**Background**

Councils, roadside contractors and fruit growers have banks, ditches and rows of rough grass and light scrub that are too steep or too low for a ride-on mower. They need a radio-controlled tracked flail mower of the 800 mm class, so that the operator can stand clear of the slope. Dealers in ground-care machinery sell it and service it in small workshops.

The maker is a sheet-metal and welding shop with lathes. It has no press tools, and no machine that can bore a hull or a cutting head after welding.

**Goals**

- Cut at least 700 mm in one pass.
- Set the cutting height from the handset, from 25 mm or less to at least 180 mm.
- At the lowest cut, let rising ground lift the rotor by at least 50 mm without the machine pressing it down.
- Climb and hold banks of 30° all day, and short pitches of 40°.
- Travel at 3 km/h or more, also with the flails stopped.
- Cut for one hour at full power on one filling or charge.
- Stop the flails within 5 s of the command. One button on the machine must stop everything.
- Let a dealer change blades and the rotor's drive parts with hand tools and the power unit in place.

**Constraints**

- At most 2.2 m long, 1.1 m wide and 0.9 m high with the head in any position, to fit a small trailer and pass under low boughs.
- At most 500 kg.
- At least 100 mm of ground clearance between the tracks.
- Rain, mud, grass dust and washing with a hose.
- 300 machines a year.

## Design

**What a 30° bank asks for**

I put the mass at 410 kg: 240 kg of made pieces and 170 kg of bought ones. Gravity then pulls back with 410 × 9.81 × sin 30° = 2,010 N on the long climbs and 2,590 N at 40°. The tracks must supply this at 3 km/h, also with the flails off. The head, about 80 kg with its middle some 0.3 m ahead of its pivot, needs about 235 N m to lift.

**Choices that shape the machine**

| Choice | Taken | Rival | Why the rival loses |
|---|---|---|---|
| Energy | 9.2 kW petrol engine | Batteries only | An hour needs 9.2 kWh. Four 6 kg blocks hold 0.96 kWh, so it takes 230 kg of them. Without engine and generator the machine comes to about 570 kg, before a rotor motor |
| Track power | Generator, 48 V battery, two motors | Hydrostatic drive from the engine | The tracks would die with a stalled engine, halfway up a bank |
| Rotor drive | Two belt stages, countershaft on the lift pivot | One stage from crankshaft to rotor | The centre distance would change from 733 to 763 mm over the lift, about 60 mm of belt |
| Ground following | Rod pin in slots | Rod pinned fast | The rod could press the head into the ground with 6 kN × 67 mm = 400 N m |

**Tracks that pull and hold**

Each motor gives 4.8 N m at 3,000 rpm. Through a 40:1 worm reducer at 74% efficiency this is 142 N m at 75 rpm. The sprocket has 11 teeth on a 66 mm pitch, so its pitch radius is 115.5 mm and the speed 3.3 km/h. Two tracks pull 2 × 140 / 0.1155 = 2,420 N continuously and 3,810 N at the 220 N m peak. With 12 teeth they would pull 2,220 N, and a 30° climb would leave only a tenth of that for rolling drag. The end wheels stand 875 mm apart, which fits the track's 40 pitches, 2,640 mm, round this sprocket. Spring brakes on the motors are to hold the machine without power. At 40°, gear losses apart, each needs 2,590 × 0.1155 / 2 / 40 = 3.7 N m; their torque must still be specified.

The sprocket's middle lies 121 mm outside the reducer's face. A sealed 6205 beside the sprocket therefore takes the track's pull. Its seat and the recess for the reducer are bored in one chucking, which keeps the shaft's three bearings in line.

Downhill the motors feed power back. From 58.5 V a chopper leads it into a 2 ohm resistor, which takes 58.5² / 2 = 1,710 W.

**Belts that do not notice the lift**

An electromagnetic clutch on the crankshaft drives two belts, 112 to 140 mm, to the countershaft. Two more run 1:1 to the rotor. It turns at 3,600 × 112 / 140 = 2,880 rpm, and the flail tips, 155 mm out, reach 47 m/s. A sprung idler and a screw-set jockey keep the stages tight.

Sixteen Y flails stand 48 mm apart. Each is about 60 mm wide, so neighbours overlap and the cut is 15 × 48 + 60 = 780 mm. A pair of blades, about 0.21 kg at 105 mm, pulls with 2.0 kN. The flails swing back from stones on steel bushes. The rotor runs in self-aligning flange bearings, which forgive welded side plates.

**A head that lifts, floats and lands softly**

A 6 kN electro-hydraulic rod pulls the head up. Its lever is least with the head down, 67 mm, which still gives 400 N m. The rod's lower pin slides 18 mm in slots. At the lowest cut the head can thus turn up 13°, which raises the rotor by 70 mm. Heels on the arms meet the bulkhead before a raised head, lifted by a ramp, can drive the rod's pump into it.

The shop cannot bore the finished weldments. The four fork lugs are therefore drilled in line by hand after welding, and the head's bosses are reamed in line. Bronze bushes go in after the coat is baked.

**Pieces for a laser, a brake and a lathe**

| Pieces | Material | Process | What it asks of the shape |
|---|---|---|---|
| Hull, beams, head | S235, 3 to 12 mm; skid shoes 25 mm | Laser, brake, weld | Flat blanks, tabs in slots where position matters |
| Covers and guards | DC01, 2 mm; sprocket covers S235, 3 mm | Laser, brake | Straight bends of 2 mm inside radius |
| Cross tubes, hoop | S235 tube | Saw, weld | Square or mitred ends |
| Rotor | S355 tube 89 × 4, turned discs and stubs | Weld, straighten, grind, balance | Centres and grinding reliefs |
| Flails | 42CrMo4, 4 mm | Laser, bend, harden, bevel | 10 mm bend radius |
| Shafts, hubs, axles | C45 | Turn, key, grind seats | Steps that fall toward the ends |
| Sprockets | 450 HB wear steel, 12 mm | Laser | Flat teeth; a turned hub carries them |
| Track wheels | Cast iron | Sand casting from a foundry, turned seats | One plain web |
| Debris flap | EPDM, 5 mm | Die cutting | Flat outline |

Engine, generator, clutch, motors, reducers, tracks, push rod, bearings, belts, pulleys and electrical units are bought, except the control board.

**Current and cables**

A 4 kW generator turns 1.25 times as fast as the crankshaft and feeds a regulator and four 12 V, 20 Ah batteries. Battery current passes a 125 A fuse, an isolator and a contactor to the motor driver, in 16 mm² cable. A separate 12 V battery serves starter, clutch and controls. The starter and lift cables are clipped along the left wall, away from the belts. The lift cable leaves through a gland in the bulkhead and loops to the rod. The button on the rear wall cuts the supply of the contactor, blade, lift, start and ignition relays, so all brakes close and the engine stops.

**Building and servicing it**

Weldments come first, then coating, bushes, track drives, beams with wheels, and tracks. Batteries, generator and engine follow. The head is built aside and pinned on, then come rod, belts, controls and covers.

For service, the flail bolts have their heads inboard and can be drawn in place. The rotor drops out through slots in the side plates. For all work beneath the raised head, an M16 steel bolt props it up. It moves from its parking hole in the left fork to one above the arm's heel, and a head that sinks lands on it within 5°. The head's 235 N m press on it with 235 / 0.113 = 2,080 N. Without it the head would hang on the rod's oil alone. Before release it must be tried under load. Behind a hatch in the right wall the clutch slides 53 mm off its shaft with the engine bolted down. The dipstick stands in a notch of the top cover. Four screws free the rear hood.

**Against the brief**

| Target | Verdict |
|---|---|
| 700 mm cut | Met: 780 mm |
| 25 to 180 mm height | Met: 20 to 220 mm |
| 50 mm rise at the lowest cut | Met: 70 mm at the rotor |
| 30° all day | Pull 2,420 N against 2,010 N, which leaves 410 N for rolling drag; to be measured on 30° grass. Grip, holding brakes, side tipping and engine oil supply to be tested. The makers must first confirm the reducers for 140 N m at 3,000 rpm all day and the engine for this tilt; otherwise larger reducers or an engine with pressure oil feed must go in |
| 40° briefly | Motor pull met: 3,810 N against 2,590 N. The reducers' rating at 220 N m is to be confirmed, the rest to be tested |
| 3 km/h, flails off | Met on the level: 3.3 km/h. Open down steep banks, where it may fall to 1.25 km/h: 3 km/h at 40° needs a 1.5 ohm resistor for up to 2,590 × 3 / 3.6 = 2,160 W, or the buyer's yes to less, which isn't in yet |
| One hour at full power | To be tested. About 7 litres in the tank, at an estimated 4.2 litres an hour |
| Flails stop in 5 s | To be tested; estimate 3.5 s |
| One stop button | Laid out in the wiring; to be tested |
| Hand-tool service | Access is there in the layout; to be tested |
| 2.2 × 1.1 × 0.9 m | Met: 1.96 m with the head down, 0.99 m, and about 0.77 m with the head up and the front hood open |
| 500 kg | Met on the 410 kg estimate; to be weighed |
| 100 mm clearance | Met: 130 mm |
| Rain, mud, hose | Sealed bearings, control box, driver and relays. Track motors, generator, regulator, push rod, clutch, isolator, stop button and main fuse still need a protection class; all to be tested |
| 300 a year | Met for tooling: no press tools or dies for metal. Labour not costed; the shop's welding and lathe hours for 300 are to be worked out |

**What I trade away**

- Tracks and flails share one engine. At rated climb the motors take at least 3 kW, which leaves at most 6 kW for cutting.
- At 410 kg, a 30° climb takes 2,010 N of the rated 2,420 N. The rest must cover rolling drag: 410 / (410 × 9.81 × cos 30°) = 12% of the load on the bank. Before release the pull must be measured on 30° grass.
- A long, fast descent at 30° or steeper could exceed the resistor's 1,000 W rating. The controller therefore slows the machine until the motors feed back no more than 900 W, at 40° if need be to 900 / 2,590 = 0.35 m/s, or 1.25 km/h. If the battery rail passes 60 V, the chopper has cut out, and the controller closes the spring brakes. Both must be tried at 30° and 40° before any machine is sold.
- The skid shoes lie flat only at the lowest cut. A raised head floats less, up to its heels' stop.
- The belt guard reaches 516 mm to the right and the flails 390 mm, so 126 mm stays uncut along a wall.

design.py (build123d, millimetres) builds the pieces and their assembly, and ends with product, the parts list, where each made piece names the folder of its shop programs. Its other words: bodies: what moves as one, the first standing still; joins: how the copies of a body hold; joints: a tree, each at 0 in the pose drawn; loops: pins that close a linkage; couples: gears, screws, belts and cables; rolls: how it runs on the floor; springs: their two ends; cables: drawn only; order: each copy with the way it comes from, and how far; show: about six seconds of the product at work; along: threaded on before the wire is fixed; yearly: how many are made in a year; spec: the ratings, loads, sizes and flows of such a product; drives: what moves each axis; tools: tool points with their payload. Part 1 of 5:

FILE: design.py
"""Radio-controlled tracked flail mower, 800 mm class. It travels toward -y; +x is its left side."""
import math
from collections import defaultdict
from contextlib import contextmanager
from functools import cache

from build123d import *


# ---- Stock
SKIN = 2  # covers and guards
FRAME = 4  # hull and outer plates of the track beams
PLATE = 6
LUG = 8
HEAVY = 10
PAD = 12  # tapped M10, or under the push rod's lugs
CLEAR = {5: 5.5, 6: 6.6, 8: 9, 10: 11, 12: 13.5, 16: 16.3}  # clearance holes
TAB_PLAY = 0.15  # round a tab in its laser-cut slot

# ---- Hull
WALL_X = 232  # inner face of a hull wall
WALL_OUT = WALL_X + FRAME
FLOOR_Z = 170  # underside
FLOOR_TOP = FLOOR_Z + FRAME
REAR_Y = 936  # inner face of the rear wall
REAR_TOP, SWITCH_HALF, SWITCH_TOP = 540, 110, 680  # its middle rises to carry the switches
BULKHEAD_HALF, BULKHEAD_TOP = 251, 461
BRACE_Z, BRACE_W = 404, 44  # takes the head's weight from the bulkhead to the walls
HOOD_PIN, HOOD_PIN_D, HOOD_PIN_L, HOOK_X = (610, 714), 10, 20, 224  # these hold the rear hood's front down
WALL_FLANGE_Y, WALL_FLANGE_X = (185, 495), 272
AIR_WINDOW = [(425, 515, 15), (425, 635, 15), (225, 533, 15), (225, 460, 15)]  # for the engine's cooling air
CROSS_Y, CROSS_W, CROSS_H, CROSS_WALL = (275, 730), 60, 40, 3  # cross tubes
END_PLATE_L, END_PLATE_Z = 134, (103, 180)
BEAM_BOLTS = [(y, z) for y in (-50, 50) for z in (118, 152)]  # a socket clears the cross tube's weld
RAIL, RAIL_WALL, RAIL_L, RAIL_END = 25, 3, 200, 850  # battery rails
LEDGE, LEDGE_WALL, LEDGE_Y, LEDGE_BOLT_Y = 40, 6, (460, 660), (485, 635)  # shelf ledges
LEDGE_BOLT_X = 203
ROD_GLAND_AT = (38, 352)
CLIP_REACH, CLIP_T = 16, 2  # from a cable clip's bolt up to its cable
CLIPS = {"lift": (6, 284, (370, 160)), "plus": (8, 188, (660, 520)), "minus": (8, 220, (660, 520))}  # on the left wall: cable, z and y of the bolts

# ---- Covers
NOSE_X, NOSE_Z, NOSE_LOW = 256, 464, 335  # front corner of a side panel
SHOULDER = 27  # slope of the shoulders
FLARE = 6.6  # the sides spread toward the rear
SILL_Y, SILL_Z, SILL_SLOPE = 55, 322, 21.3  # lower edge, along the track
SHOULDER_IN, SHOULDER_END = 202, 481
LID_HALF, LID_Y, LID_FALL = 246, 542, 3.5
SEAM_TOP, SEAM_LOW_Y, SEAM_GAP = (575, 698), 608, 2
HIP_Y = 760  # where the sides turn in
SWITCH_Y = REAR_Y + PLATE
TAIL_Y, TAIL_LOW = SWITCH_Y + SKIN, 470
TAIL_SKIRT = (808, 552)
TAIL_BOLTS = [(side * x, z) for side in (-1, 1) for x, z in ((205, 490), (135, 522))]
STOP_AT, ISOLATOR_AT, AERIAL_AT = (0, 650), (-70, 600), (75, 565)  # on the rear wall
AERIAL_OFF, AERIAL_L = 31, 100  # the whip stands a quarter wave off the steel, and ends under the hood's cut-out
NOSE_FLANGE_X, NOSE_BOLT_X, NOSE_BOLT_Z = 235, 244, (367, 449)
BROW_HALF, BROW_Y, BROW_BOLT = 222, 360, (212, 510)
BROW_NOTCH_X, BROW_NOTCH_Y, FILLER_NOTCH_Y = (-120, 176), 430, 456
HOOP, HOOP_WALL, HOOP_X, HOOP_Y, HOOP_KNEE, HOOP_TOP = 30, 2, 246, 240, 665, 739
FOOT_X, FOOT_L, FOOT_BOLT_X, FOOT_BOLT_PITCH = (226, 274), 104, 255, 80

# ---- Tracks
TRACK_X, TRACK_W, TRACK_PITCHES = 333, 150, 40
BAND, TREAD_H, CORE_H, HORN_H = 12, 18, 14, 30
RIB_IN, HORN_X = 7, (18, 29)
TRACK_SEAM, TRACK_SLIT = (7.5, 1, 0.6), (18, 1.5, 2)  # mould seams: from the middle, wide, high; crossed slits: long, wide, deep
TRACK_RIBS, TRACK_RIB = 6, (1.5, 0.6)  # fine cross ribs inside both edges: so many to a pitch; wide, high
WHEEL_D, WHEEL_RIM, WHEEL_WEB, WHEEL_HUB_D, WHEEL_HUB_L, WHEEL_BORE = 190, 32, 6, 64, 56, 41
WHEEL_Y = (69, 360, 645, 944)
AXLE_Z = TREAD_H + BAND + CORE_H + WHEEL_D / 2
DRIVE_Y, DRIVE_Z = 740, 392
TEETH, SPROCKET_ROOT, SPROCKET_TIP, SPROCKET_T = 11, 95.5, 107.5, 12
POCKET_W, POCKET_FLANK, TOOTH_R = 22, 16, 4  # the flanks lie as steep as those of the track's cores
SPROCKET_PILOT, SPROCKET_PCD, SPROCKET_FLANGE = 44, 64, 84
AXLE_L, BEAM_GAP, BEAM_Z = 70, 71, (100, 262)  # a wheel goes in with 1 mm to spare, and its bolt draws the beam in
BEAM_INNER_T = PLATE  # the inner plate leads the end wheels' side loads into the pads
BEAM_IN, BEAM_OUT = TRACK_X - BEAM_GAP / 2 - BEAM_INNER_T, TRACK_X + BEAM_GAP / 2 + FRAME
CROSS_HALF = BEAM_IN - PAD - LUG
BEAM_Y, BEAM_TOP_Y = (15, 990), (240, 915)
AXLE_SLOT = 44
SLIDER_BACK, SLIDER_EAR, SLIDER_W, SCREW_OFF, DRAW_LUG = 24, 44, 36, 22, 68  # track tensioner, from its axle
COVER_T, COVER_X, COVER_BOLT_Y, TAB_HOLE = 3, 368, (400, 600, 835), 19
COVER_BOLT_Z = BEAM_Z[1] + TAB_HOLE
COVER_Y, COVER_FRONT_Z, COVER_R = (330, 864), 307, 65.5  # its edge stays 14 mm inside the path of the track's horns
SEAT_PRESS = 0.02  # the seat of an outer ring that turns, N7, is so much under its size
SEAT_SLIDE = 0.02  # that of one which stands and floats, H7, is so much over
SHAFT_PRESS = 0.01  # the seat of an inner ring that turns, k5, is so much over its size
BUSH_PRESS = 0.045  # a sintered bush, s7, is so much over its size
BALL_BEARING = {6204: (20, 47, 14, 28.6), 6205: (25, 52, 15, 33.6)}  # bore, outside, width, inner ring

# ---- Track drives
DOUBLER_T, DOUBLER_TAIL, DRIVE_FLANGE_D = HEAVY, 140, 115
REDUCER_HALF, REDUCER_SPIGOT, REDUCER_PCD, REDUCER_CENTRES, REDUCER_RATIO = 50, 80, 95, 63, 40  # NMRV 063
HOLLOW_HALF, REDUCER_TOP, SPIGOT_H, SPIGOT_PLAY = 56, 95, 3, 0.04  # its spigot is h8
CARRIER_X, CARRIER_FLANGE = WALL_X - DOUBLER_T, HEAVY  # the carrier's flange lies between doubler and reducer
REDUCER_X = CARRIER_X - CARRIER_FLANGE - REDUCER_HALF
MOTOR_SIDE, MOTOR_L, MOTOR_PCD, MOTOR_SPIGOT, MOTOR_SHAFT, BRAKE_L, ENCODER_L = 110, 160, 130, 95, 19, 44, 24
SHAFT_D, SHAFT_COLLAR, END_WASHER_D = 25, 32, 42
RELIEF_W, RELIEF_DEPTH = 2, 0.4  # where a ground seat meets its shoulder
CARRIER_L, CARRIER_D, CARRIER_SEAT_L = 74, 66, 20
HUB_X = CARRIER_X + CARRIER_L
HUB_L = TRACK_X + SPROCKET_T / 2 - HUB_X
DRIVE_SHAFT_X = (REDUCER_X - HOLLOW_HALF + 1, HUB_X + HUB_L - 1)
KEY = {19: (6, 6, 3.5, 2.8), 25: (8, 7, 4, 3.3), 35: (10, 8, 5, 3.3)}  # DIN 6885 by shaft: width, height, depth in shaft, in hub

# ---- Engine and generator
CRANK_Y, CRANK_Z, CRANK_H, CYLINDER_X, CYLINDER_RISE = 280, 378, 133, -25, 25
ENGINE_FEET = [(x, y) for x in (-80, 15) for y in (-90, 106)]
BED_X, BED_Y, BED_Z = (-107, 45), (155, 420), CRANK_Z - CRANK_H
BEARER, BEARER_WALL, BEARER_Y = 40, 2, (152, 423)  # tubes from wall to wall under the bed's ends
PTO_X, PTO_SHOULDER, PTO_END = -105, -112, -184
CRANK_WEB = (100, -59, -39)  # diameter, and its faces along the shaft
FILLER_AT, FILLER_D, FILLER_Z = (-93, 156), 20, (-31, 294)  # from the crankshaft: the oil filler's tube rises behind the tank to a notch in the brow plate
DRAIN_AT, DRAIN_D, DRAIN_Z = (-33, -168), 14, (-119, -212)  # the oil drain's tube leads through the floor, ahead of the front bearer
GENERATOR_Y, GENERATOR_H, GENERATOR_D = 530, 95, 170
GENERATOR_Z = FLOOR_TOP + GENERATOR_H
GENERATOR_FEET = [(x, y) for x in (-85, 0) for y in (-55, 55)]

# ---- Belts
SECTION = {"XPA": (12.7, 10, 2.8), "B": (17, 11, 4.2)}  # top width, height, pitch line below the top
GROOVE_PITCH = 19
GENERATOR_BELT_X, FIRST_BELT_X, SECOND_BELT_X = -122, -180, -484
CRANK_PD, GENERATOR_PD = 125, 100  # 70 V at the engine's 3600 rpm; the full 57.6 V of charge from 3060 rpm
CLUTCH_PD, COUNTER_PD, HEAD_PD = 112, 140, 125
CLUTCH_D, CLUTCH_END, CLUTCH_PULL = 140, -202, 53  # it is drawn so far to come off the crankshaft
CLUTCH_STOP_R, CLUTCH_STOP_X, CLUTCH_STOP_FALL = (82, 150), -145, 24  # the stop stands in the field's fork, inside the generator belt's loop, so that this belt comes off over the clutch
HATCH_HALF, HATCH_LAP, HATCH_TOP, HATCH_BOLTS = 64, 28, 470, [(200, 362), (360, 424)]  # the clutch is drawn off into an opening in the right wall; the bolts lie between track and sill
IDLER_PD, IDLER_W, IDLER_SLEEVE = CLUTCH_PD, 44, 30  # a grooved idler inside the first belts' slack run, so that no belt bends backward
IDLER_PIVOT, IDLER_ARM, IDLER_ARM_X, IDLER_LIFT = (300, 271), 140, -214, 20  # lifted, it frees 20 mm of belt; it can sink to take up 25
FIRST_IDLER = (IDLER_PIVOT[0] - IDLER_ARM, IDLER_PIVOT[1])
SPRING_LEVER, SPRING_EYE, SPRING_EAR = (20, -70), 6, 8  # the spring's hole, from the arm's pivot
SPRING_WIRE, SPRING_D, SPRING_COILS, SPRING_FREE, SPRING_L = 3.5, 30, 34, 168, 280  # it pulls 270 N, which holds the slack run at 240 N
JOCKEY_D, JOCKEY_AT, JOCKEY_TRAVEL = 80, (156, -12), (-9, 35)  # (u, w): a flat idler under the second belts' slack run; raised, it takes up 40 mm of belt, and taken off, it lets a belt pass over a rim
JOCKEY_BLOCK, JOCKEY_SPACER_D, JOCKEY_SCREW_L = (50, 40), 32, 70  # its bolt clamps a block behind a slotted bracket, and a screw jacks this block up
PARTITION_X, PARTITION_END, TUNNEL_END, LID_Z = BED_X[0], 448, 208, 456  # guards of the belts in the hull
LID_X, LID_BOLT_Y, LID_LAP = (1 - WALL_X, -115), 395, 8
CLUTCH_CLIP = (412, 410)  # on the partition
COVER_WALL_X, SHIELD_X, COVER_DEPTH, COVER_TAB, COVER_TAB_Z = -144, -213, 88, 26, (235, 365)
SHIELD_TAB, SHIELD_TAB_TOP, SHIELD_TAB_Z, SHIELD_SET = 24, 328, (205, 305), 2.5  # the shield stands 9 off the counter pulley, and slots set it so far each way
SHIELD_EAR, SHIELD_EAR_S = 20, (9, 55)  # an ear at its front is bolted under the cover
COVER_TAB_X, SHIELD_TAB_X, SHIELD_EAR_AT = COVER_WALL_X + 16, SHIELD_X - 13, (SHIELD_X - 10, sum(SHIELD_EAR_S) / 2)
COVER_TOP, SHIELD_SLOT, CHEEK_LAP = [(-SKIN, 402), (-180, 363), (-244, 310)], 62, 10

# ---- Lift. Sizes on the head are (u, w): rearward and upward from the rotor's axis, with the head level
PIVOT_Y, PIVOT_Z, PIVOT_U, PIVOT_W, TILT = -155, 272, 312, 48, 25
LIFT_RANGE = (-3, 34)
PIN_D, PIN_L, PIN_PLAY, BUSH_D, BUSH_L, BOSS_D, BOSS_L = 20, 42, 0.08, 25, 20, 44, 41  # the bosses are reamed in line after welding; their oil-filled bushes go in after the coat is baked
FORK_X, FORK_GAP, ARM_T = 83, PIN_L + 1, HEAVY  # a pin goes in with 1 mm to spare, and its bolt draws the fork in
ARM_X, ARM_TIP, ARM_CREST = 93, (12, 3), (120, 32)  # an arm runs on beside the lift plate, up the shell's back; its edge there is so far along and above that face
PROP_HOLE, PROP_AT, PROP_PARKED = 17.5, (-60, 341.5), (-35, 222)  # an M16 bolt, moved from its lower hole to the upper one, stops the left arm's heel and props up the raised head
HEEL_Z, HEEL_STOP, HEEL_HOLE = (318, 338), -4.5, 32  # the arms' heels land on the bulkhead when the ground lifts the head so far, and keep the rod's pump off it
FORK_LUGS, FORK_TABS = [side * FORK_X + way * (FORK_GAP + LUG) / 2 for side in (-1, 1) for way in (-1, 1)], ((200, 230), (330, 360))  # tabs in the bulkhead
ROD_BASE, ROD_EYE, EYE_W, ROD_FORK = (-45, 305), (88, 245), 27, 28
FLOAT, FLOAT_SLOPE, FLOAT_PIN_L = 18, 20, 45  # the rod's lower pin slides in slots, so that the skids can ride 90 mm up a rise
PUMP_OFF, PUMP_MOTOR_D = 76, 78
RAM_MOWING = 50  # the ram is so much further out with the head let down to mow

# ---- Head
HEAD_IN = 402  # inner face of a side plate
HEAD_OUT = HEAD_IN + PLATE
SHELL_T, SHELL = 3, [(-250, 124), (-7, 197), (110, 150), (190, 40), (194, -95)]
EYE_AT, EYE_D = (23, 208), 22
ROTOR_SLOT = 42
LIFT_PLATE_T, LIFT_PLATE_W, LIFT_PLATE_S, LIFT_BOLTS = PAD, 166, (10, 104), [(x, s) for x in (-62, 62) for s in (28, 86)]
RIB_X = -259  # inboard face of the countershaft's bearing rib
UNIT = {208: (40, 130, 102, 16, 15, 92, 36, 80, 21, 21, 2, 51, 52, 8),  # UCF: bore, side, bolts, holes, flange, hub, hub height,
        206: (30, 108, 83, 12, 14, 78, 31, 62, 18, 19, 2, 40, 40, 6)}  # seat, its middle, its width, inner ring from, to, across, set screw
UNIT_BOLT, SET_SCREW_TURNS = {208: 14, 206: 10}, (-60, 60)
CAP_BOLT_R, CAP_BOLT_TURN, CAP_H = 48, 72, 26
COUNTER_D, EAR, SHAFT_GUARD_D = UNIT[206][0], 60, 60  # countershaft; half of a plate's ear for its bearing; tube round it
NUT_WALL = 3  # of a weld bush's barrel
TUBE_D, TUBE_WALL, TUBE_HALF = 89, 4, 386
WRAP_D, WRAP_SPIGOT_L, WRAP_PLAY, WRAP_VENT_R = 110, 24, 0.3, 31  # the spigot centres the disc in the tube's raw bore
STUB_BAR, STUB_D, STUB_END_D, STUB_IN, STUB_OUT, CENTRE_D = 41, 40, 35, 356, 396, 8  # a stub is welded in as drawn bar, and ground from STUB_OUT on
WEIGHT_R, WEIGHT_ARC = (28, 52), 60
STATIONS, STATION_PITCH, ROTOR_PHASE = 16, 48, 5
ROWS = {0: (1, 6, 13), 60: (4, 11, 15), 120: (0, 8), 180: (2, 10, 12), 240: (5, 7, 14), 300: (3, 9)}  # stations in each row: forces and couples balance
FLAIL_R, FLAIL_BUSH_L, FLAIL_BUSH_D, FLAIL_SWING = 66, 9, 15, 105
FLAIL_GAP = FLAIL_BUSH_L + 0.3  # a bush goes in between its welded lugs with play, and its bolt draws them in
BLADE_T, BLADE_W, BLADE_SHANK, BLADE_TIP, BLADE_BEND, BLADE_RADIUS = 4, 36, 47, 50, 32, 10
BEVEL, BEVEL_LAND, BEVEL_RUN_OUT = 25, 0.5, 11
HOOD_PIVOT, HOOD_SLOT_R, HOOD_SLOT_AT, HOOD_SWING = (-142, 37), 95, 131, 55
CHEEK_X, CHEEK_LIP, HOOD_BUSH_D, HOOD_BOLT_L = HEAD_OUT + 2, 14, 15, 30
HOOD = [(-242, 140), (-289, 113), (-335, 17), (-328, 2)]
BAR_AT, BAR_D, BAR_WALL, BAR_HALF = (-394, 115), 21, 2, 425
SKID_U, SKID_BOLT_U, SKID_BOLT_W, SOLE_W, SOLE_HALF, SOLE_WIDE, SOLE_RISE = 50, 170, -140, -164, 162, 38, 30
SKID_TILT, SKID_DROP = 1.5, 6  # its bolts' line rises to the front; slots let it down so far, to level the head and make up for wear
SHOE_W, SHOE_IN, SHOE_TREAD = 25, 5, (24, 134)  # a wear shoe under each sole and the side plate's edge: its tread, from and to behind the sole's bend
SHOE_SLOPE = LIFT_RANGE[1] - TILT - SKID_TILT  # the sole is so far nose down at the end of the lift's range; the tread then lies flat on the ground, at a cut of 20
FLAP_T, FLAP_HALF, FLAP_L, FLAP_BOLT_X, FLAP_BOLT_S = 5, 396, 95, (-360, -180, 0, 180, 360), 14
GUARD_X, GUARD_DEPTH = -516, 52
STAND_OFF, STAND_OFFS = 47, [(-92, -20), (100, 50), (270, -32)]  # they carry the guard's back
GUARD = [(-148, 8), (-66, -92), (386, -40), (400, 70), (332, 132), (-104, 99)]
GUARD_BRACKETS = [(4, 0.12), (4, 0.46), (1, 0.32)]  # edge of the guard, and how far along it
BRACKET_W, BRACKET_LAP = 30, 24  # a bracket reaches so far under the guard's rim

# ---- Electrics
BATTERY, BATTERY_Y = (181, 77, 167), REAR_Y - 4 * 77  # 12 V 20 Ah: three blocks in a row; behind them the fourth and the starter battery, one at each wall
BATTERY_PLAY, STOP_T, STOP_L, STOP_TAB = 0.5, 5, 60, 36  # to each side; the stops of the rear two
BATTERY_STOP_AT = (WALL_X - BATTERY[0] - 2 * BATTERY_PLAY - STOP_T / 2, REAR_Y - 38)
STRAP_X, STRAP_W, STRAP_FOOT, FOAM = 35, 30, 32, 4  # 6 mm of foam, as squeezed
STARTER_AT, STARTER_STRAP_W = (WALL_X - BATTERY_PLAY - BATTERY[0] / 2, REAR_Y - BATTERY[1] / 2), 56
SMALL_FUSE_AT, SMALL_FUSE_FEET = (35, 450), [(-38, 0), (38, 0)]  # on the rear wall
RECTIFIER_AT, RECTIFIER_FEET = (84, 512), [(0, -58), (0, 58)]
CHOPPER_AT, CHOPPER_FEET = (542, 634), [(0, -56), (0, 56)]  # (y, z), inside the right wall
RESISTOR_AT, RESISTOR_FEET = (702, 628), [(y, z) for y in (-120, 120) for z in (-62, 62)]  # outside it, in the open air under the hood's flank
GLAND_HOLE, RESISTOR_GLANDS = 12.2, [(485, 632), (485, 662)]
SHELF_T, SHELF_Z, SHELF_Y, SHELF_HALF, SHELF_LIP = 3, 500, (450, 695), 214, 20
DRIVER_AT, DRIVER_FEET = (-122, 565), [(x, y) for x in (-50, 50) for y in (-92, 92)]
CONTACTOR_AT, CONTACTOR_FEET = (-12, 500), [(0, -34), (0, 34)]
FUSE_AT, FUSE_FEET = (-12, 628), [(0, -46), (0, 46)]
RELAY_AT, RELAY_FEET = (108, 485), [(-42, 0), (42, 0)]
BLADE_RELAY_AT, BLADE_RELAY_FEET = (34, 492), [(0, -28), (0, 28)]
BOX_AT, BOX, BOX_WALL, BOX_LID = (108, 610), (160, 120, 52), 3, 14
BOX_FEET = [(x, y) for x in (-60, 60) for y in (-68, 68)]
BOX_SCREWS = [(x, y) for x in (-72, 72) for y in (-52, 52)]
GLAND_X, GLAND_Z = dict(zip(("aerial", "stop", "driver", "contactor", "lift", "engine", "supply"), range(-57, 58, 19))), 21
BOARD, BOARD_R, BOARD_T, BOARD_Z = (130, 72), 3, 1.6, 16
BOARD_HOLES = [(x, y) for x in (-58, 58) for y in (-30, 14)]
RECEIVER, RECEIVER_X, RECEIVER_PLUG = (48, 15, 26), -24, (-8, -28)

X, Y, Z = Vector(1, 0, 0), Vector(0, 1, 0), Vector(0, 0, 1)
SIDES = {1: "left", -1: "right"}
BASE = (Align.CENTER, Align.CENTER, Align.MIN)
CUT = Mode.SUBTRACT


# ======== Sketches and features that many pieces use
def tan(degrees):
    return math.tan(math.radians(degrees))


def polar(r, degrees, about=(0, 0)):
    return about[0] + r * math.cos(math.radians(degrees)), about[1] + r * math.sin(math.radians(degrees))


def circle_of(d, count=4, start=45):
    return [polar(d / 2, start + 360 * k / count) for k in range(count)]


def square_of(side, about=(0, 0)):
    return [(about[0] + u * side / 2, about[1] + v * side / 2) for u in (-1, 1) for v in (-1, 1)]


def shifted(points, by):
    return [(u + by[0], v + by[1]) for u, v in points]


def between(a, b, share):
    return tuple(p + (q - p) * share for p, q in zip(a, b))


def outline(plane, points):
    """A polygon; a third number rounds its corner."""
    with BuildSketch(plane) as sketch:
        Polygon(*[p[:2] for p in points], align=None)
        for u, v, r in (p for p in points if len(p) > 2):
            fillet(sketch.vertices().sort_by_distance((u, v, 0))[0], r)
    return sketch.sketch


def rectangle(us, vs, r=0):
    return [(u, v, r) if r else (u, v) for u, v in ((us[0], vs[0]), (us[1], vs[0]), (us[1], vs[1]), (us[0], vs[1]))]


def pad(plane, points, height, mode=Mode.ADD):
    """Extrudes a polygon along its plane's normal."""
    extrude(outline(plane, points), amount=height, dir=plane.z_dir, mode=mode)


def block(xs, ys, zs, r=0, mode=Mode.ADD):
    pad(Plane.XY.offset(zs[0]), rectangle(xs, ys, r), zs[1] - zs[0], mode)


def rod(start, end, d, mode=Mode.ADD):
    way = Vector(end) - Vector(start)
    with Locations(Plane(origin=start, z_dir=way)):
        Cylinder(d / 2, way.length, align=BASE, mode=mode)


def holes(plane, d, points, reach=12):
    """Round holes that go so far to each side of the plane."""
    with BuildSketch(plane) as sketch:
        with Locations(*points):
            Circle(d / 2)
    extrude(sketch.sketch, amount=reach, both=True, mode=CUT)


def slots(plane, width, length, points, turn=0, reach=12):
    with BuildSketch(plane) as sketch:
        with Locations(*points):
            SlotOverall(length, width, rotation=turn)
    extrude(sketch.sketch, amount=reach, both=True, mode=CUT)


def spun(profile, mode=Mode.ADD):
    """Revolves (r, z) points about z."""
    revolve(outline(Plane.XZ, profile), Axis.Z, mode=mode)


def sleeve(bore, d, length, edge=0.5):
    r, R = bore / 2, d / 2
    return [(r, 0), (R - edge, 0), (R, edge), (R, length - edge), (R - edge, length), (r, length)]


def shaft_keyway(d, middle, length):
    width, _, depth, _ = KEY[d]
    with BuildSketch(Plane.YZ.offset(d / 2 - depth)) as sketch:
        with Locations((0, middle)):
            SlotOverall(length, width, rotation=90)
    extrude(sketch.sketch, amount=depth + 1, mode=CUT)


def keyed_bore(d, zs):
    width, _, _, depth = KEY[d]
    rod((0, 0, zs[0]), (0, 0, zs[1]), d, CUT)
    block((0, d / 2 + depth), (-width / 2, width / 2), zs, mode=CUT)


def wrap(circles):
    """The line of a band round circles (u, v, r), anticlockwise. An r of 0 is a corner; a circle with a negative r presses on the band's back."""
    following = circles[1:] + circles[:1]
    leaves = [math.atan2(b[1] - a[1], b[0] - a[0]) - math.acos((a[2] - b[2]) / math.dist(a[:2], b[:2])) for a, b in zip(circles, following)]
    on = lambda c, turn: (c[0] + c[2] * math.cos(turn), c[1] + c[2] * math.sin(turn), 0)
    edges = []
    for k, (here, there) in enumerate(zip(circles, following)):
        arrives = leaves[k - 1]
        arc = (leaves[k] - arrives) % math.copysign(math.tau, here[2])
        if here[2]:
            edges.append(Edge.make_three_point_arc(on(here, arrives), on(here, arrives + arc / 2), on(here, leaves[k])))
        edges.append(Edge.make_line(on(here, leaves[k]), on(there, leaves[k])))
    return Wire(edges)


def folded(t, faces, out, beside=(), radius=None):
    """Sheet metal from the corners of its faces, with bends of inside radius t if no other is given. The metal lies behind the first face, which looks toward out.
    Each further face is bent up from the first one that shares an edge with it; other shared edges, and those shared with the faces beside,
    become corner seams. A fourth number rounds a free corner."""
    key = lambda p: tuple(round(v, 2) + 0 for v in tuple(p)[:3])
    r = radius or t
    radii = {key(p): p[3] for face in faces for p in face if len(p) > 3}
    rings = [[Vector(*p[:3]) for p in face] for face in (*faces, *beside)]
    rims = lambda ring: [(key(a), key(b)) for a, b in zip(ring, ring[1:] + ring[:1])]
    normal = lambda ring: sum((a.cross(b) for a, b in zip(ring, ring[1:] + ring[:1])), Vector()).normalized()
    if normal(rings[0]).dot(Vector(out)) < 0:
        rings[0].reverse()
    setback, bends = {}, {}
    for k, ring in enumerate(rings[1:], 1):
        if any(edge in rims(earlier) for earlier in rings[:k] for edge in rims(ring)):
            ring.reverse()
        shared = [(j, (b, a)) for j in range(min(k, len(faces))) for a, b in rims(ring) if (b, a) in rims(rings[j])]
        for count, (j, (a, b)) in enumerate(shared):
            start, end = (next(p for p in ring if key(p) == corner) for corner in (a, b))
            along = (end - start).normalized()
            angle = math.atan2(normal(rings[j]).cross(normal(ring)).dot(along), normal(rings[j]).dot(normal(ring)))
            if count == 0 and k < len(faces):
                setback[a, b] = setback[b, a] = (r + t if angle > 0 else r) * math.tan(abs(angle) / 2)
                bends[a, b] = bends[b, a] = dict(start=start, along=along, angle=angle, parent=j, span=[0, (end - start).length])
            else:
                setback[a, b] = setback[b, a] = t * math.tan(max(angle, 0) / 2) + 0.05
    rings, corners = rings[:len(faces)], []
    for ring in rings:
        n, edges, found = normal(ring), rims(ring), []
        for i, p in enumerate(ring):
            pair = edges[i - 1], edges[i]
            ins = n.cross(p - ring[i - 1]).normalized(), n.cross(ring[(i + 1) % len(ring)] - p).normalized()
            s, c = [setback.get(edge, 0) for edge in pair], ins[0].dot(ins[1])
            shift = (ins[0] * (s[0] - s[1] * c) + ins[1] * (s[1] - s[0] * c)) / (1 - c * c) if all(s) else ins[0] * s[0] + ins[1] * s[1]
            for edge in (edge for edge in pair if edge in bends and all(s)):  # a corner relief shortens the bend
                bend = bends[edge]
                at = (p + shift - bend["start"]).dot(bend["along"])
                if key(p) == key(bend["start"]):
                    bend["span"][0] = max(bend["span"][0], at + 1.5, 1.5)
                else:
                    bend["span"][1] = min(bend["span"][1], at - 1.5, (p - bend["start"]).length - 1.5)
            found.append((p, p + shift, pair, ins, all(s)))
        corners.append(found)
    solids = []
    for j, (ring, found) in enumerate(zip(rings, corners)):
        n, points = normal(ring), []
        for p, moved, pair, ins, trimmed in found:
            ends = [bends[e]["start"] + bends[e]["along"] * bends[e]["span"][key(p) != key(bends[e]["start"])] + inward * setback[e] if e in bends else None
                    for e, inward in zip(pair, ins)]
            keep = sum(e is not None for e in ends) < 2 and all(e is None or (e - moved).length > 1 for e in ends)
            points += [q for q in (ends[0], moved if keep else None, ends[1]) if q is not None]
            if (bend := bends.get(pair[1])) and bend["parent"] == j:
                a, b = (bend["start"] + bend["along"] * s + ins[1] * setback[pair[1]] for s in bend["span"])
                hinge = Axis(a - n * (r + t) if bend["angle"] > 0 else a + n * r, bend["along"] * math.copysign(1, bend["angle"]))
                solids.append(Solid.revolve(Face(Wire.make_polygon([a, b, b - n * t, a - n * t])), math.degrees(abs(bend["angle"])), hinge))
        face = Face(Wire.make_polygon(points))
        for p in (p for p in ring if key(p) in radii):
            face = face.fillet_2d(radii[key(p)], [face.vertices().sort_by_distance(p)[0]])
        solids.append(Solid.extrude(face, -n * t))
    return solids[0].fuse(*solids[1:], tol=1e-4).clean()


def strip(profile, xs):
    """Faces for folded: a (y, z) profile that runs along x."""
    return [[(xs[0], *a), (xs[1], *a), (xs[1], *b), (xs[0], *b)] for a, b in zip(profile, profile[1:])]


def lips(face, edges, by):
    """Faces for folded: a flange on each of the numbered edges of a face."""
    pairs = [(face[k][:3], face[(k + 1) % len(face)][:3]) for k in edges]
    return [[a, b, tuple(Vector(b) + by), tuple(Vector(a) + by)] for a, b in pairs]


def handed(faces, side):
    return [[(side * p[0], *p[1:]) for p in face] for face in faces]


def across(x):
    """The side view's plane at x: its points are (y, z)."""
    return Plane.YZ.offset(x)


def facing(y):
    """The front view's plane at y: its points are (x, z), its normal points forward."""
    return Plane.XZ.offset(-y)


def on_line(a, b):
    """The plane through the side view's line from a to b: its points are (x, distance from a)."""
    return Plane(origin=(0, *a), x_dir=X, z_dir=X.cross(Vector(0, b[0] - a[0], b[1] - a[1])))


def shoulder_z(y):
    return NOSE_Z + (y + SKIN) * tan(SHOULDER)


def shoulder(y, lift=0):
    """The plane of the shoulders' slope, with its origin at y."""
    return on_line((y, shoulder_z(y)), (y + 1, shoulder_z(y + 1))).offset(lift)


def lid_z(y):
    return shoulder_z(LID_Y) - (y - LID_Y) * tan(LID_FALL)


def flank(y, z=None):
    """A point on the left flank; on its lower edge if no height is given."""
    return NOSE_X + (y + SKIN) * tan(FLARE), y, SILL_Z + (y - SILL_Y) * tan(SILL_SLOPE) if z is None else z


HEAD = Pos(0, PIVOT_Y, PIVOT_Z) * Rot(-TILT, 0, 0) * Pos(0, -PIVOT_U, -PIVOT_W)
ROD_TOP = (HEAD * Pos(0, *ROD_EYE)).position
ROD_L = (ROD_TOP - Vector(0, *ROD_BASE)).length
SHELL_BACK, SHELL_TAIL = on_line(SHELL[1], SHELL[2]), on_line(SHELL[4], SHELL[3])
HOOD_CLAMP = polar(HOOD_SLOT_R, HOOD_SLOT_AT, HOOD_PIVOT)
SKID_BOLTS = [polar(way * SKID_BOLT_U, -SKID_TILT, (SKID_U, SKID_BOLT_W)) for way in (-1, 1)]
JOCKEY_X = -HEAD_OUT - SCREW_OFF - PAD / 2  # the block's outer face: the jack screw meets the middle of its edge
FLOAT_END = polar(FLOAT, -FLOAT_SLOPE, ROD_BASE)
SPRING_FROM = shifted([SPRING_LEVER], IDLER_PIVOT)[0]


# ======== Hull
def tab_slot(plane, us, vs, depth):
    pad(plane, rectangle(*[(low - TAB_PLAY, high + TAB_PLAY) for low, high in (us, vs)]), depth, CUT)


def make_hull_floor():
    with BuildPart() as floor:
        block((-WALL_X, WALL_X), (PLATE, REAR_Y), (0, FRAME))
        holes(Plane.XY, 30, shifted([*ENGINE_FEET, DRAIN_AT], (0, CRANK_Y)))  # the ways to the engine's bolts, and for its oil drain
        holes(Plane.XY, 20, [(x, y) for x in (-170, 170) for y in (50, 820)])
        slots(Plane.XY, CLEAR[10], 36, shifted(GENERATOR_FEET, (0, GENERATOR_Y)), 90)  # these tension the generator's belt
        holes(Plane.XY, CLEAR[6], [*shifted(RECTIFIER_FEET, RECTIFIER_AT), battery_strap_bolts()[0]])
        for side in SIDES:
            x, y = side * BATTERY_STOP_AT[0], BATTERY_STOP_AT[1]
            tab_slot(Plane.XY, (x - STOP_T / 2, x + STOP_T / 2), (y - STOP_TAB / 2, y + STOP_TAB / 2), FRAME)
    return floor.part


def clutch_window():
    """The air window, carried down round the clutch's pulley."""
    rear_low, rear_top, front_top, front_low = AIR_WINDOW
    front, rear, low = CRANK_Y - HATCH_HALF, CRANK_Y + HATCH_HALF, (CRANK_Z - HATCH_HALF, HATCH_HALF - 4)
    on_edge = lambda y, a, b: between(a, b, (y - a[0]) / (b[0] - a[0]))
    return [rear_low, rear_top, on_edge(front, front_top, rear_top), (front, *low), (rear, *low), on_edge(rear, front_low, rear_low)]


def make_hull_wall(side=1):
    under = (SKIN / math.cos(math.radians(SHOULDER)), SKIN / math.cos(math.radians(LID_FALL)))
    slope = [(y, shoulder_z(y) - under[0]) for y in WALL_FLANGE_Y]
    top = [(y, lid_z(y) - under[1]) for y in (LID_Y + 30, REAR_Y - 8)]
    dip = (slope[0][0], 378 if side > 0 else LID_Z - 4, 20)  # on the right the wall shuts the belts' tunnel
    corners = [(PLATE, FLOOR_Z), (REAR_Y, FLOOR_Z), (REAR_Y, top[1][1] - 10), *top[::-1], *slope[::-1], dip, (PLATE + BRACE_W + 10, BRACE_Z + 8), (PLATE, BRACE_Z + 8)]
    wall = [(WALL_X, *p) for p in corners]
    with BuildPart() as part:
        add(folded(FRAME, handed([wall, *lips(wall, [5], X * (WALL_FLANGE_X - WALL_X))], side), -side * X))
        face = across(side * WALL_X)
        pad(face.offset(-FRAME - 1), AIR_WINDOW if side > 0 else clutch_window(), 2 * FRAME + 2, CUT)
        holes(face, CARRIER_D + 2, [(DRIVE_Y, DRIVE_Z)])
        holes(face, CLEAR[8], shifted(circle_of(REDUCER_PCD), (DRIVE_Y, DRIVE_Z)))
        holes(shoulder(HOOP_Y), CLEAR[6], foot_bolts(side))
        holes(face, HOOD_PIN_D + 0.2, [HOOD_PIN])
        if side < 0:
            holes(face, 12.5, [IDLER_PIVOT])
            holes(face, CLEAR[6], HATCH_BOLTS)
            holes(face, CLEAR[5], [*shifted(RESISTOR_FEET, RESISTOR_AT), *shifted(CHOPPER_FEET, CHOPPER_AT)])
            holes(face, GLAND_HOLE, RESISTOR_GLANDS)
        else:
            holes(face, CLEAR[6], [(y, z) for _, z, ys in CLIPS.values() for y in ys])
    return part.part


def make_hull_wall_left():
    return make_hull_wall(1)


def make_hull_wall_right():
    return make_hull_wall(-1)


def make_bulkhead():
    with BuildPart() as plate:
        face = facing(PLATE)
        half = [(WALL_OUT + 2, FLOOR_Z), (WALL_OUT + 2, NOSE_LOW - 20), (BULKHEAD_HALF, NOSE_LOW), (BULKHEAD_HALF, BULKHEAD_TOP)]
        pad(face, half + [(-x, z) for x, z in half[::-1]], PLATE)
        pad(face, rectangle((FIRST_BELT_X - 24, FIRST_BELT_X + 24), (FLOOR_TOP + 6, 392), 8), PLATE, CUT)  # belt window
        for x in FORK_LUGS:
            for zs in FORK_TABS:
                tab_slot(face, (x - LUG / 2, x + LUG / 2), zs, PLATE)
        holes(face, 6, [(side * NOSE_BOLT_X, z) for side in SIDES for z in NOSE_BOLT_Z] + [(COVER_TAB_X, z) for z in COVER_TAB_Z] + [(SHIELD_TAB_X, z) for z in SHIELD_TAB_Z])
        holes(face, 12, [ROD_GLAND_AT])  # M12 x 1.5 for a gland
    return plate.part


def make_bulkhead_brace():
    with BuildPart() as brace:
        block((-WALL_X, WALL_X), (0, BRACE_W), (0, PLATE))
    return brace.part


def make_rear_wall():
    half = [(WALL_OUT, FLOOR_Z), (WALL_OUT, REAR_TOP), (SWITCH_HALF, REAR_TOP, 6), (SWITCH_HALF, SWITCH_TOP, 10)]
    with BuildPart() as plate:
        pad(facing(PLATE), half + [(-p[0], *p[1:]) for p in half[::-1]], PLATE)
        holes(facing(0), 6, [*TAIL_BOLTS, battery_strap_bolts()[1], *starter_strap_bolts(1), *starter_strap_bolts(-1)])
        holes(facing(0), 5, shifted(SMALL_FUSE_FEET, SMALL_FUSE_AT))
        holes(facing(0), 22.3, [STOP_AT, ISOLATOR_AT])  # 22 mm panel holes
        holes(facing(0), 6.5, [AERIAL_AT])  # SMA bulkhead socket
    return plate.part


def box_tube(w, h, wall, half):
    with BuildPart() as tube:
        with BuildSketch(Plane.YZ):
            RectangleRounded(w, h, 2 * wall)
            RectangleRounded(w - 2 * wall, h - 2 * wall, wall, mode=CUT)
        extrude(amount=half, both=True)
    return tube.part


def make_cross_tube():
    return box_tube(CROSS_W, CROSS_H, CROSS_WALL, CROSS_HALF)


def make_engine_bearer():
    return box_tube(BEARER, BEARER, BEARER_WALL, WALL_OUT)


def beam_joint_plate(hole, t, window=None):
    with BuildPart() as plate:
        pad(Plane.YZ, rectangle((-END_PLATE_L / 2, END_PLATE_L / 2), END_PLATE_Z, 6), t)
        holes(Plane.YZ, hole, BEAM_BOLTS)
        if window:
            pad(Plane.YZ, window, t, CUT)
        else:
            holes(Plane.YZ, 12.5, [(0, FLOOR_Z - CROSS_H / 2)])  # vents the tube
    return plate.part


def make_end_plate():
    return beam_joint_plate(CLEAR[10], LUG)


def make_engine_bed():  # a closed box, welded all round, on both bearers and the front cross tube
    top = [(x, y - CRANK_Y, 0) for x, y in rectangle(BED_X, BED_Y)]
    with BuildPart() as bed:
        add(folded(FRAME, [top, *lips(top, range(4), -Z * (BED_Z - FLOOR_TOP))], Z))
        holes(Plane.XY, CLEAR[10], ENGINE_FEET)
    return bed.part


def make_reducer_doubler():
    with BuildPart() as ring:
        with BuildSketch():
            add(Face(wrap([(0, 0, DRIVE_FLANGE_D / 2 + 6), (DOUBLER_TAIL - 12, -38, 12), (DOUBLER_TAIL - 12, 38, 12)])))
        extrude(amount=DOUBLER_T)
        holes(Plane.XY, CARRIER_D + 0.4, [(0, 0)])
        holes(Plane.XY, 54, [(DOUBLER_TAIL - 42, 0)])
        holes(Plane.XY, CLEAR[8], circle_of(REDUCER_PCD))
    return ring.part


def make_drive_gusset():  # leads the track's pull from the doubler down to the cross tube
    top = DRIVE_Z - DRIVE_FLANGE_D / 2 - 8
    with BuildPart() as gusset:
        pad(facing(LUG / 2), [(WALL_OUT, FLOOR_Z), (CROSS_HALF, FLOOR_Z), (CROSS_HALF, top - 45, 20), (WALL_OUT + 14, top, 4), (WALL_OUT, top)], LUG)
    return gusset.part


def angle_bar(leg, wall, length):
    pad(Plane.XY, [(0, 0), (leg, 0), (leg, wall), (wall, wall), (wall, leg), (0, leg)], length)


def make_battery_rail():
    with BuildPart() as rail:
        angle_bar(RAIL, RAIL_WALL, RAIL_L)
    return rail.part


def make_battery_stop():  # holds a rear battery to its wall
    with BuildPart() as stop:
        half = [(STOP_TAB / 2, -FRAME), (STOP_TAB / 2, 0), (STOP_L / 2, 0), (STOP_L / 2, RAIL, 4)]  # its tab is welded from under the floor
        pad(across(-STOP_T / 2), half + [(-p[0], *p[1:]) for p in half[::-1]], STOP_T)
    return stop.part


def make_shelf_ledge():
    with BuildPart() as ledge:
        angle_bar(LEDGE, LEDGE_WALL, LEDGE_Y[1] - LEDGE_Y[0])
        holes(Plane.XZ, 6, [(WALL_X - LEDGE_BOLT_X, y - LEDGE_Y[0]) for y in LEDGE_BOLT_Y])
    return ledge.part


def lug_plate(circles, hole):
    """A lug in the side view, drawn round circles, with its hole in the first."""
    with BuildSketch(Plane.YZ) as sketch:
        add(Face(wrap(circles)))
    extrude(sketch.sketch, amount=LUG)
    holes(Plane.YZ, hole, [circles[0][:2]])


PIVOT_HOLE = 12.5  # drilled through all four lugs in line, after welding


def make_pivot_lug():
    with BuildPart() as lug:
        lug_plate([(PIVOT_Y, PIVOT_Z, 26), (0, FLOOR_Z + 10, 0), (0, 378, 0), (-58, 362, 0)], PIVOT_HOLE)
        for zs in FORK_TABS:
            block((0, LUG), (0, PLATE), zs)
        holes(Plane.YZ, 40, [ROD_BASE])  # the push rod's bolt goes in through here
        holes(Plane.YZ, PROP_HOLE, [PROP_AT, PROP_PARKED])
    return lug.part


def make_rod_lug():
    with BuildPart() as lug:
        lug_plate([(*ROD_BASE, 22), (0, ROD_BASE[1] - 50, 0), (0, ROD_BASE[1] + 30, 0)], CLEAR[16])
        slots(Plane.YZ, CLEAR[16], FLOAT + CLEAR[16], [between(ROD_BASE, FLOAT_END, 0.5)], -FLOAT_SLOPE)
    return lug.part


# ======== Covers and hoop
def side_panel(side):
    nose, knee = flank(-SKIN, NOSE_Z), flank(SHOULDER_END, shoulder_z(SHOULDER_END))
    peak, seam = (LID_HALF, LID_Y, shoulder_z(LID_Y)), flank(*SEAM_TOP)
    flank_face = [nose, knee, seam, flank(SEAM_LOW_Y), flank(SILL_Y), flank(-SKIN, NOSE_LOW)]
    top = [nose, knee, peak, (SHOULDER_IN, *peak[1:]), (SHOULDER_IN, *nose[1:]), (NOSE_FLANGE_X, *nose[1:])]
    with BuildPart() as panel:
        add(folded(SKIN, handed([flank_face, top, [knee, seam, peak], *lips(flank_face, [5], X * (NOSE_FLANGE_X - NOSE_X))], side), side * X))
        holes(facing(0), CLEAR[6], [(side * NOSE_BOLT_X, z) for z in NOSE_BOLT_Z], SKIN + 1)
        holes(shoulder(HOOP_Y), CLEAR[6], foot_bolts(side))
        holes(shoulder(BROW_BOLT[1]), CLEAR[6], [(side * BROW_BOLT[0], 0)])
    return panel.part


def make_side_panel_left():
    return side_panel(1)


def make_side_panel_right():
    return side_panel(-1)


def make_brow_plate():
    up = lambda y: (y - BROW_BOLT[1]) / math.cos(math.radians(SHOULDER))
    (right, left), low, notch, filler = BROW_NOTCH_X, up(BROW_Y), up(BROW_NOTCH_Y), up(FILLER_NOTCH_Y)
    round_filler = [(right, filler, 18), (2 * FILLER_AT[0] - right, filler, 18), (2 * FILLER_AT[0] - right, notch, 6)]
    with BuildPart() as plate:
        pad(Plane.XY, [(-BROW_HALF, low, 3), (right, low, 3), *round_filler, (left - 16, notch), (left, notch - 36), (left, low, 3),
                       (BROW_HALF, low, 3), (BROW_HALF, up(LID_Y), 3), (-BROW_HALF, up(LID_Y), 3)], SKIN)
        holes(Plane.XY, CLEAR[6], [(side * BROW_BOLT[0], 0) for side in SIDES])
    return plate.part


@cache
def hood_faces():
    """The rear hood's lid, eaves and flanks; then the rear panel's back and corners."""
    front, back = (LID_HALF, LID_Y + SEAM_GAP, lid_z(LID_Y + SEAM_GAP)), (LID_HALF, TAIL_Y, lid_z(TAIL_Y))
    seam = flank(SEAM_TOP[0] + SEAM_GAP, SEAM_TOP[1])
    fall = (lid_z(seam[1]) - seam[2]) / (seam[0] - LID_HALF)
    hip, hip_low = flank(HIP_Y, lid_z(HIP_Y) - fall * (flank(HIP_Y)[0] - LID_HALF)), flank(HIP_Y)
    skirt = (*between(hip[:2], back[:2], (TAIL_SKIRT[0] - HIP_Y) / (TAIL_Y - HIP_Y)), TAIL_SKIRT[1])
    foot, mirrored = (LID_HALF, TAIL_Y, TAIL_LOW), lambda p: (-p[0], *p[1:])
    eave, side_face, corner = [front, back, hip, seam], [seam, hip, hip_low, flank(SEAM_LOW_Y + SEAM_GAP)], [back, foot, skirt, hip_low, hip]
    return ([[front, back, mirrored(back), mirrored(front)], eave, *handed([eave], -1), side_face, *handed([side_face], -1)],
            [[back, foot, mirrored(foot), mirrored(back)], corner, *handed([corner], -1)])


def make_rear_hood():
    hood, tail = hood_faces()
    with BuildPart() as part:
        add(folded(SKIN, hood, Z, beside=tail))
    return part.part


def make_rear_panel():
    hood, tail = hood_faces()
    with BuildPart() as panel:
        add(folded(SKIN, tail, Y, beside=hood))
        back = facing(TAIL_Y)
        holes(back, CLEAR[6], TAIL_BOLTS)
        pad(back, rectangle((-SWITCH_HALF + 4, SWITCH_HALF - 4), (TAIL_LOW - 20, SWITCH_TOP - 4), 10), SKIN, CUT)  # the hood comes off past the switches
        slots(back, 8, 70, [(x, z) for x in (-170, 170) for z in range(590, 690, 18)])  # warm air leaves here
    return panel.part


def make_hood_hook():  # slides forward onto its pin
    (y, z), half = HOOD_PIN, HOOD_PIN_D / 2 + 0.5
    under = lambda at: (at, lid_z(at) - SKIN / math.cos(math.radians(LID_FALL)))
    with BuildPart() as hook:
        pad(Plane.YZ, [under(y - 20), (y - 20, z + half + 4), (y - 8, z + half), (y + 12, z + half, 4), (y + 12, z - half, 4), (y - 8, z - half), (y - 20, z - half - 4), (y - 20, z - half - 10, 2),
                       (y + 30, z - half - 10, 10), under(y + 40)], FRAME)
    return hook.part


def foot_bolts(side):
    return [(side * FOOT_BOLT_X, way * FOOT_BOLT_PITCH / 2) for way in (-1, 1)]


def make_hoop_foot():
    with BuildPart() as foot:
        pad(Plane.XY, rectangle([x - FOOT_BOLT_X for x in FOOT_X], (-FOOT_L / 2, FOOT_L / 2), 6), FRAME)
        holes(Plane.XY, CLEAR[6], shifted(foot_bolts(1), (-FOOT_BOLT_X, 0)))
        holes(Plane.XY, 5.5, [(HOOP_X - FOOT_BOLT_X, 0)])  # vents the hoop
    return foot.part


HOOP_FOOT_Z = shoulder_z(HOOP_Y) + FRAME / math.cos(math.radians(SHOULDER))
HOOP_TOP_HALF = HOOP_X - (HOOP_TOP - HOOP_KNEE)
HOOP_CUTS = {  # length on the centre line; mitre and bevel at the start and at the end
    "post left": (HOOP_KNEE - HOOP_FOOT_Z, (0, SHOULDER), (22.5, 0)), "post right": (HOOP_KNEE - HOOP_FOOT_Z, (0, SHOULDER), (-22.5, 0)),
    "knee": ((HOOP_TOP - HOOP_KNEE) * math.sqrt(2), (-22.5, 0), (22.5, 0)), "bar": (2 * HOOP_TOP_HALF, (-22.5, 0), (22.5, 0))}


def hoop_tube(which):
    length, start, end = HOOP_CUTS[which]
    with BuildPart() as tube:
        with BuildSketch(Plane.XY.offset(-HOOP)):
            RectangleRounded(HOOP, HOOP, 2 * HOOP_WALL)
            RectangleRounded(HOOP - 2 * HOOP_WALL, HOOP - 2 * HOOP_WALL, HOOP_WALL, mode=CUT)
        extrude(amount=length + 2 * HOOP)
        for z, (mitre, bevel), keep in ((0, start, Keep.TOP), (length, end, Keep.BOTTOM)):
            split(bisect_by=Plane(origin=(0, 0, z), z_dir=(-tan(mitre), -tan(bevel), 1)), keep=keep)
    return tube.part


def make_hoop_post_left():
    return hoop_tube("post left")


def make_hoop_post_right():
    return hoop_tube("post right")


def make_hoop_knee():
    return hoop_tube("knee")


def make_hoop_bar():
    return hoop_tube("bar")


COVER_NOSE = on_line(COVER_TOP[2], COVER_TOP[1])

def make_belt_cover():
    wall = [(COVER_WALL_X, y, z) for y, z in (*COVER_TOP, (-244, 234), (-194, 184), (-SKIN, 176))]
    with BuildPart() as cover:
        add(folded(SKIN, [wall, *lips(wall, [0, 1, 2], -X * COVER_DEPTH), *lips(wall, [5], X * COVER_TAB)], X))
        holes(facing(0), CLEAR[6], [(COVER_TAB_X, z) for z in COVER_TAB_Z])
        slots(COVER_NOSE, CLEAR[6], CLEAR[6] + 2 * SHIELD_SET, [SHIELD_EAR_AT])
    return cover.part


def make_belt_shield():  # shuts the cover's outer side and bottom
    (low, high), relief = SHIELD_EAR_S, 5
    ear = [tuple(COVER_NOSE.from_local_coords((0, s, -2 * SKIN - under)))[1:] for s, under in ((high, relief), (high, 0), (low, 0), (low, relief))]
    wall = [(SHIELD_X, y, z) for y, z in ((-SKIN, 178), (-SKIN, SHIELD_TAB_TOP), (-SKIN - relief, SHIELD_TAB_TOP), (-SKIN - relief, 395), (-178, 357), *ear, (-239, 302), (-239, 235), (-190, 186))]
    with BuildPart() as shield:
        add(folded(SKIN, [wall, *lips(wall, [10, 11], X * (COVER_WALL_X - SHIELD_X - 5)), *lips(wall, [0], -X * SHIELD_TAB), *lips(wall, [6], -X * SHIELD_EAR)], -X))
        slots(across(SHIELD_X), SHIELD_SLOT, SHIELD_SLOT + 200, [(PIVOT_Y, PIVOT_Z + 100)], 90, SKIN + 1)
        slots(facing(0), CLEAR[6], CLEAR[6] + 2 * SHIELD_SET, [(SHIELD_TAB_X, z) for z in SHIELD_TAB_Z])
        holes(COVER_NOSE, CLEAR[6], [SHIELD_EAR_AT])
    return shield.part


def make_cover_cheek():  # hangs in the belt cover and shuts the shield's slot above the shaft
    top, half = on_line(*COVER_TOP[1::-1]), SHIELD_SLOT / 2 + CHEEK_LAP
    under = [tuple(top.from_local_coords((0, s, -SKIN)))[1:] for s in (2, 76)]  # its seam to the cover
    with BuildPart() as cheek:
        pad(Plane.YZ, [(PIVOT_Y - half, PIVOT_Z, 3), (PIVOT_Y + half, PIVOT_Z, 3), *under[::-1], (PIVOT_Y - half, 345)], SKIN)
        holes(Plane.YZ, SHIELD_SLOT, [(PIVOT_Y, PIVOT_Z)])
    return cheek.part


def make_belt_tunnel():  # parts the belts from the engine bay, and roofs them as far back as the clutch
    brace, half = PLATE + BRACE_W, 19
    corners = [(PLATE, FLOOR_TOP), (PARTITION_END, FLOOR_TOP), (PARTITION_END, LID_Z), (CRANK_Y + half, LID_Z), (CRANK_Y + half, CRANK_Z - half, 18), (CRANK_Y - half, CRANK_Z - half, 18),
               (CRANK_Y - half, LID_Z), (TUNNEL_END, LID_Z), (brace, BRACE_Z + PLATE), (brace, BRACE_Z - 6), (PLATE, BRACE_Z - 6)]
    wall = [(PARTITION_X, *p) for p in corners]
    with BuildPart() as tunnel:
        add(folded(SKIN, [wall, *lips(wall, [7], -X * (WALL_X + PARTITION_X))], X))
        holes(across(PARTITION_X), CLEAR[6], [CLUTCH_CLIP])
    return tunnel.part


LID_BOLTS = [(TAB_HOLE - WALL_X, LID_BOLT_Y), (PARTITION_X - SKIN - TAB_HOLE, LID_BOLT_Y)]


def make_clutch_lid():  # its back shuts the gap under the shelf
    (outer, inner), front, relief = LID_X, TUNNEL_END - LID_LAP, 7
    face = [(*p, LID_Z) for p in ((outer, front), (inner, front), (inner, PARTITION_END), (outer + relief, PARTITION_END), (outer + relief, PARTITION_END - relief), (outer, PARTITION_END - relief))]
    with BuildPart() as lid:
        add(folded(SKIN, [face, *lips(face, [2], Z * (SHELF_Z + SHELF_T - LID_Z)), *lips(face, [5], Z * 16)], -Z))
        holes(Plane.XY.offset(LID_Z), CLEAR[6], LID_BOLTS)
    return lid.part


# ======== Clutch stop, hatch and idler
def make_clutch_stop():
    """About the crankshaft's axis; y points along the stop."""
    (near, far), root = CLUTCH_STOP_R, PARTITION_X - SKIN
    with BuildPart() as stop:
        pad(Plane.XY.offset(-PLATE / 2), [(root, near), (root, far), (CLUTCH_STOP_X, near + 26, 6), (CLUTCH_STOP_X, near, 4)], PLATE)
    return stop.part


def make_clutch_hatch():
    half = HATCH_HALF + HATCH_LAP
    with BuildPart() as hatch:
        pad(Plane.YZ, rectangle((CRANK_Y - half, CRANK_Y + half), (CRANK_Z - HATCH_HALF - 12, HATCH_TOP), 12), SKIN)
        holes(Plane.YZ, CLEAR[6], HATCH_BOLTS)
    return hatch.part


def make_idler_arm():
    """About its pivot: the idler lies ahead, the spring's ear below."""
    (y, z), ear, hub, end = SPRING_LEVER, SPRING_EAR, BOSS_D / 2 + 8, 16
    with BuildPart() as arm:
        lug_plate([(0, 0, hub), (-IDLER_ARM, 0, end)], BOSS_D + 0.4)
        pad(Plane.YZ, [(-hub + 4, -hub / 2), (-12, z - ear, 10), (y + ear, z - ear, 7), (y + ear, z + ear, 7), (ear, z + ear, 4), (y - 2, -hub + 6), (0, -hub + 4)], LUG)
        holes(Plane.YZ, 12.5, [(-IDLER_ARM, 0)])
        holes(Plane.YZ, SPRING_EYE, [SPRING_LEVER])
    return arm.part


def make_spring_anchor():
    """About the spring's hole."""
    ear, foot = SPRING_EAR, FLOOR_TOP - SPRING_FROM[1]
    with BuildPart() as anchor:
        pad(Plane.YZ, [(-ear, -ear, 7), (10, -ear, 4), (10, foot), (50, foot), (28, ear, 10), (-ear, ear, 7)], LUG)
        holes(Plane.YZ, SPRING_EYE, [(0, 0)])
    return anchor.part


def make_idler_spring():
    """Hooked into the holes of arm and anchor."""
    with BuildPart() as spring:
        spun(rectangle((SPRING_D / 2 - SPRING_WIRE, SPRING_D / 2), (0, SPRING_L)))
    return spring.part


# ======== Undercarriage
BEAM_OUTLINE = [(BEAM_Y[0], BEAM_Z[0], 12), (BEAM_Y[1], BEAM_Z[0], 12), (BEAM_Y[1], 165, 20), (BEAM_TOP_Y[1], BEAM_Z[1]), (BEAM_TOP_Y[0], BEAM_Z[1]), (BEAM_Y[0], 182, 20)]


def axle_holes(face):
    holes(face, CLEAR[12], [(y, AXLE_Z) for y in WHEEL_Y[1:-1]])
    slots(face, CLEAR[12], AXLE_SLOT, [(y, AXLE_Z) for y in (WHEEL_Y[0], WHEEL_Y[-1])])


def track_beam(side):
    outer = [(0, *p) for p in BEAM_OUTLINE]
    with BuildPart() as beam:
        add(folded(FRAME, handed([outer, *lips(outer, [3], -X * (BEAM_GAP + FRAME))], side), side * X))
        axle_holes(Plane.YZ)
    return beam.part
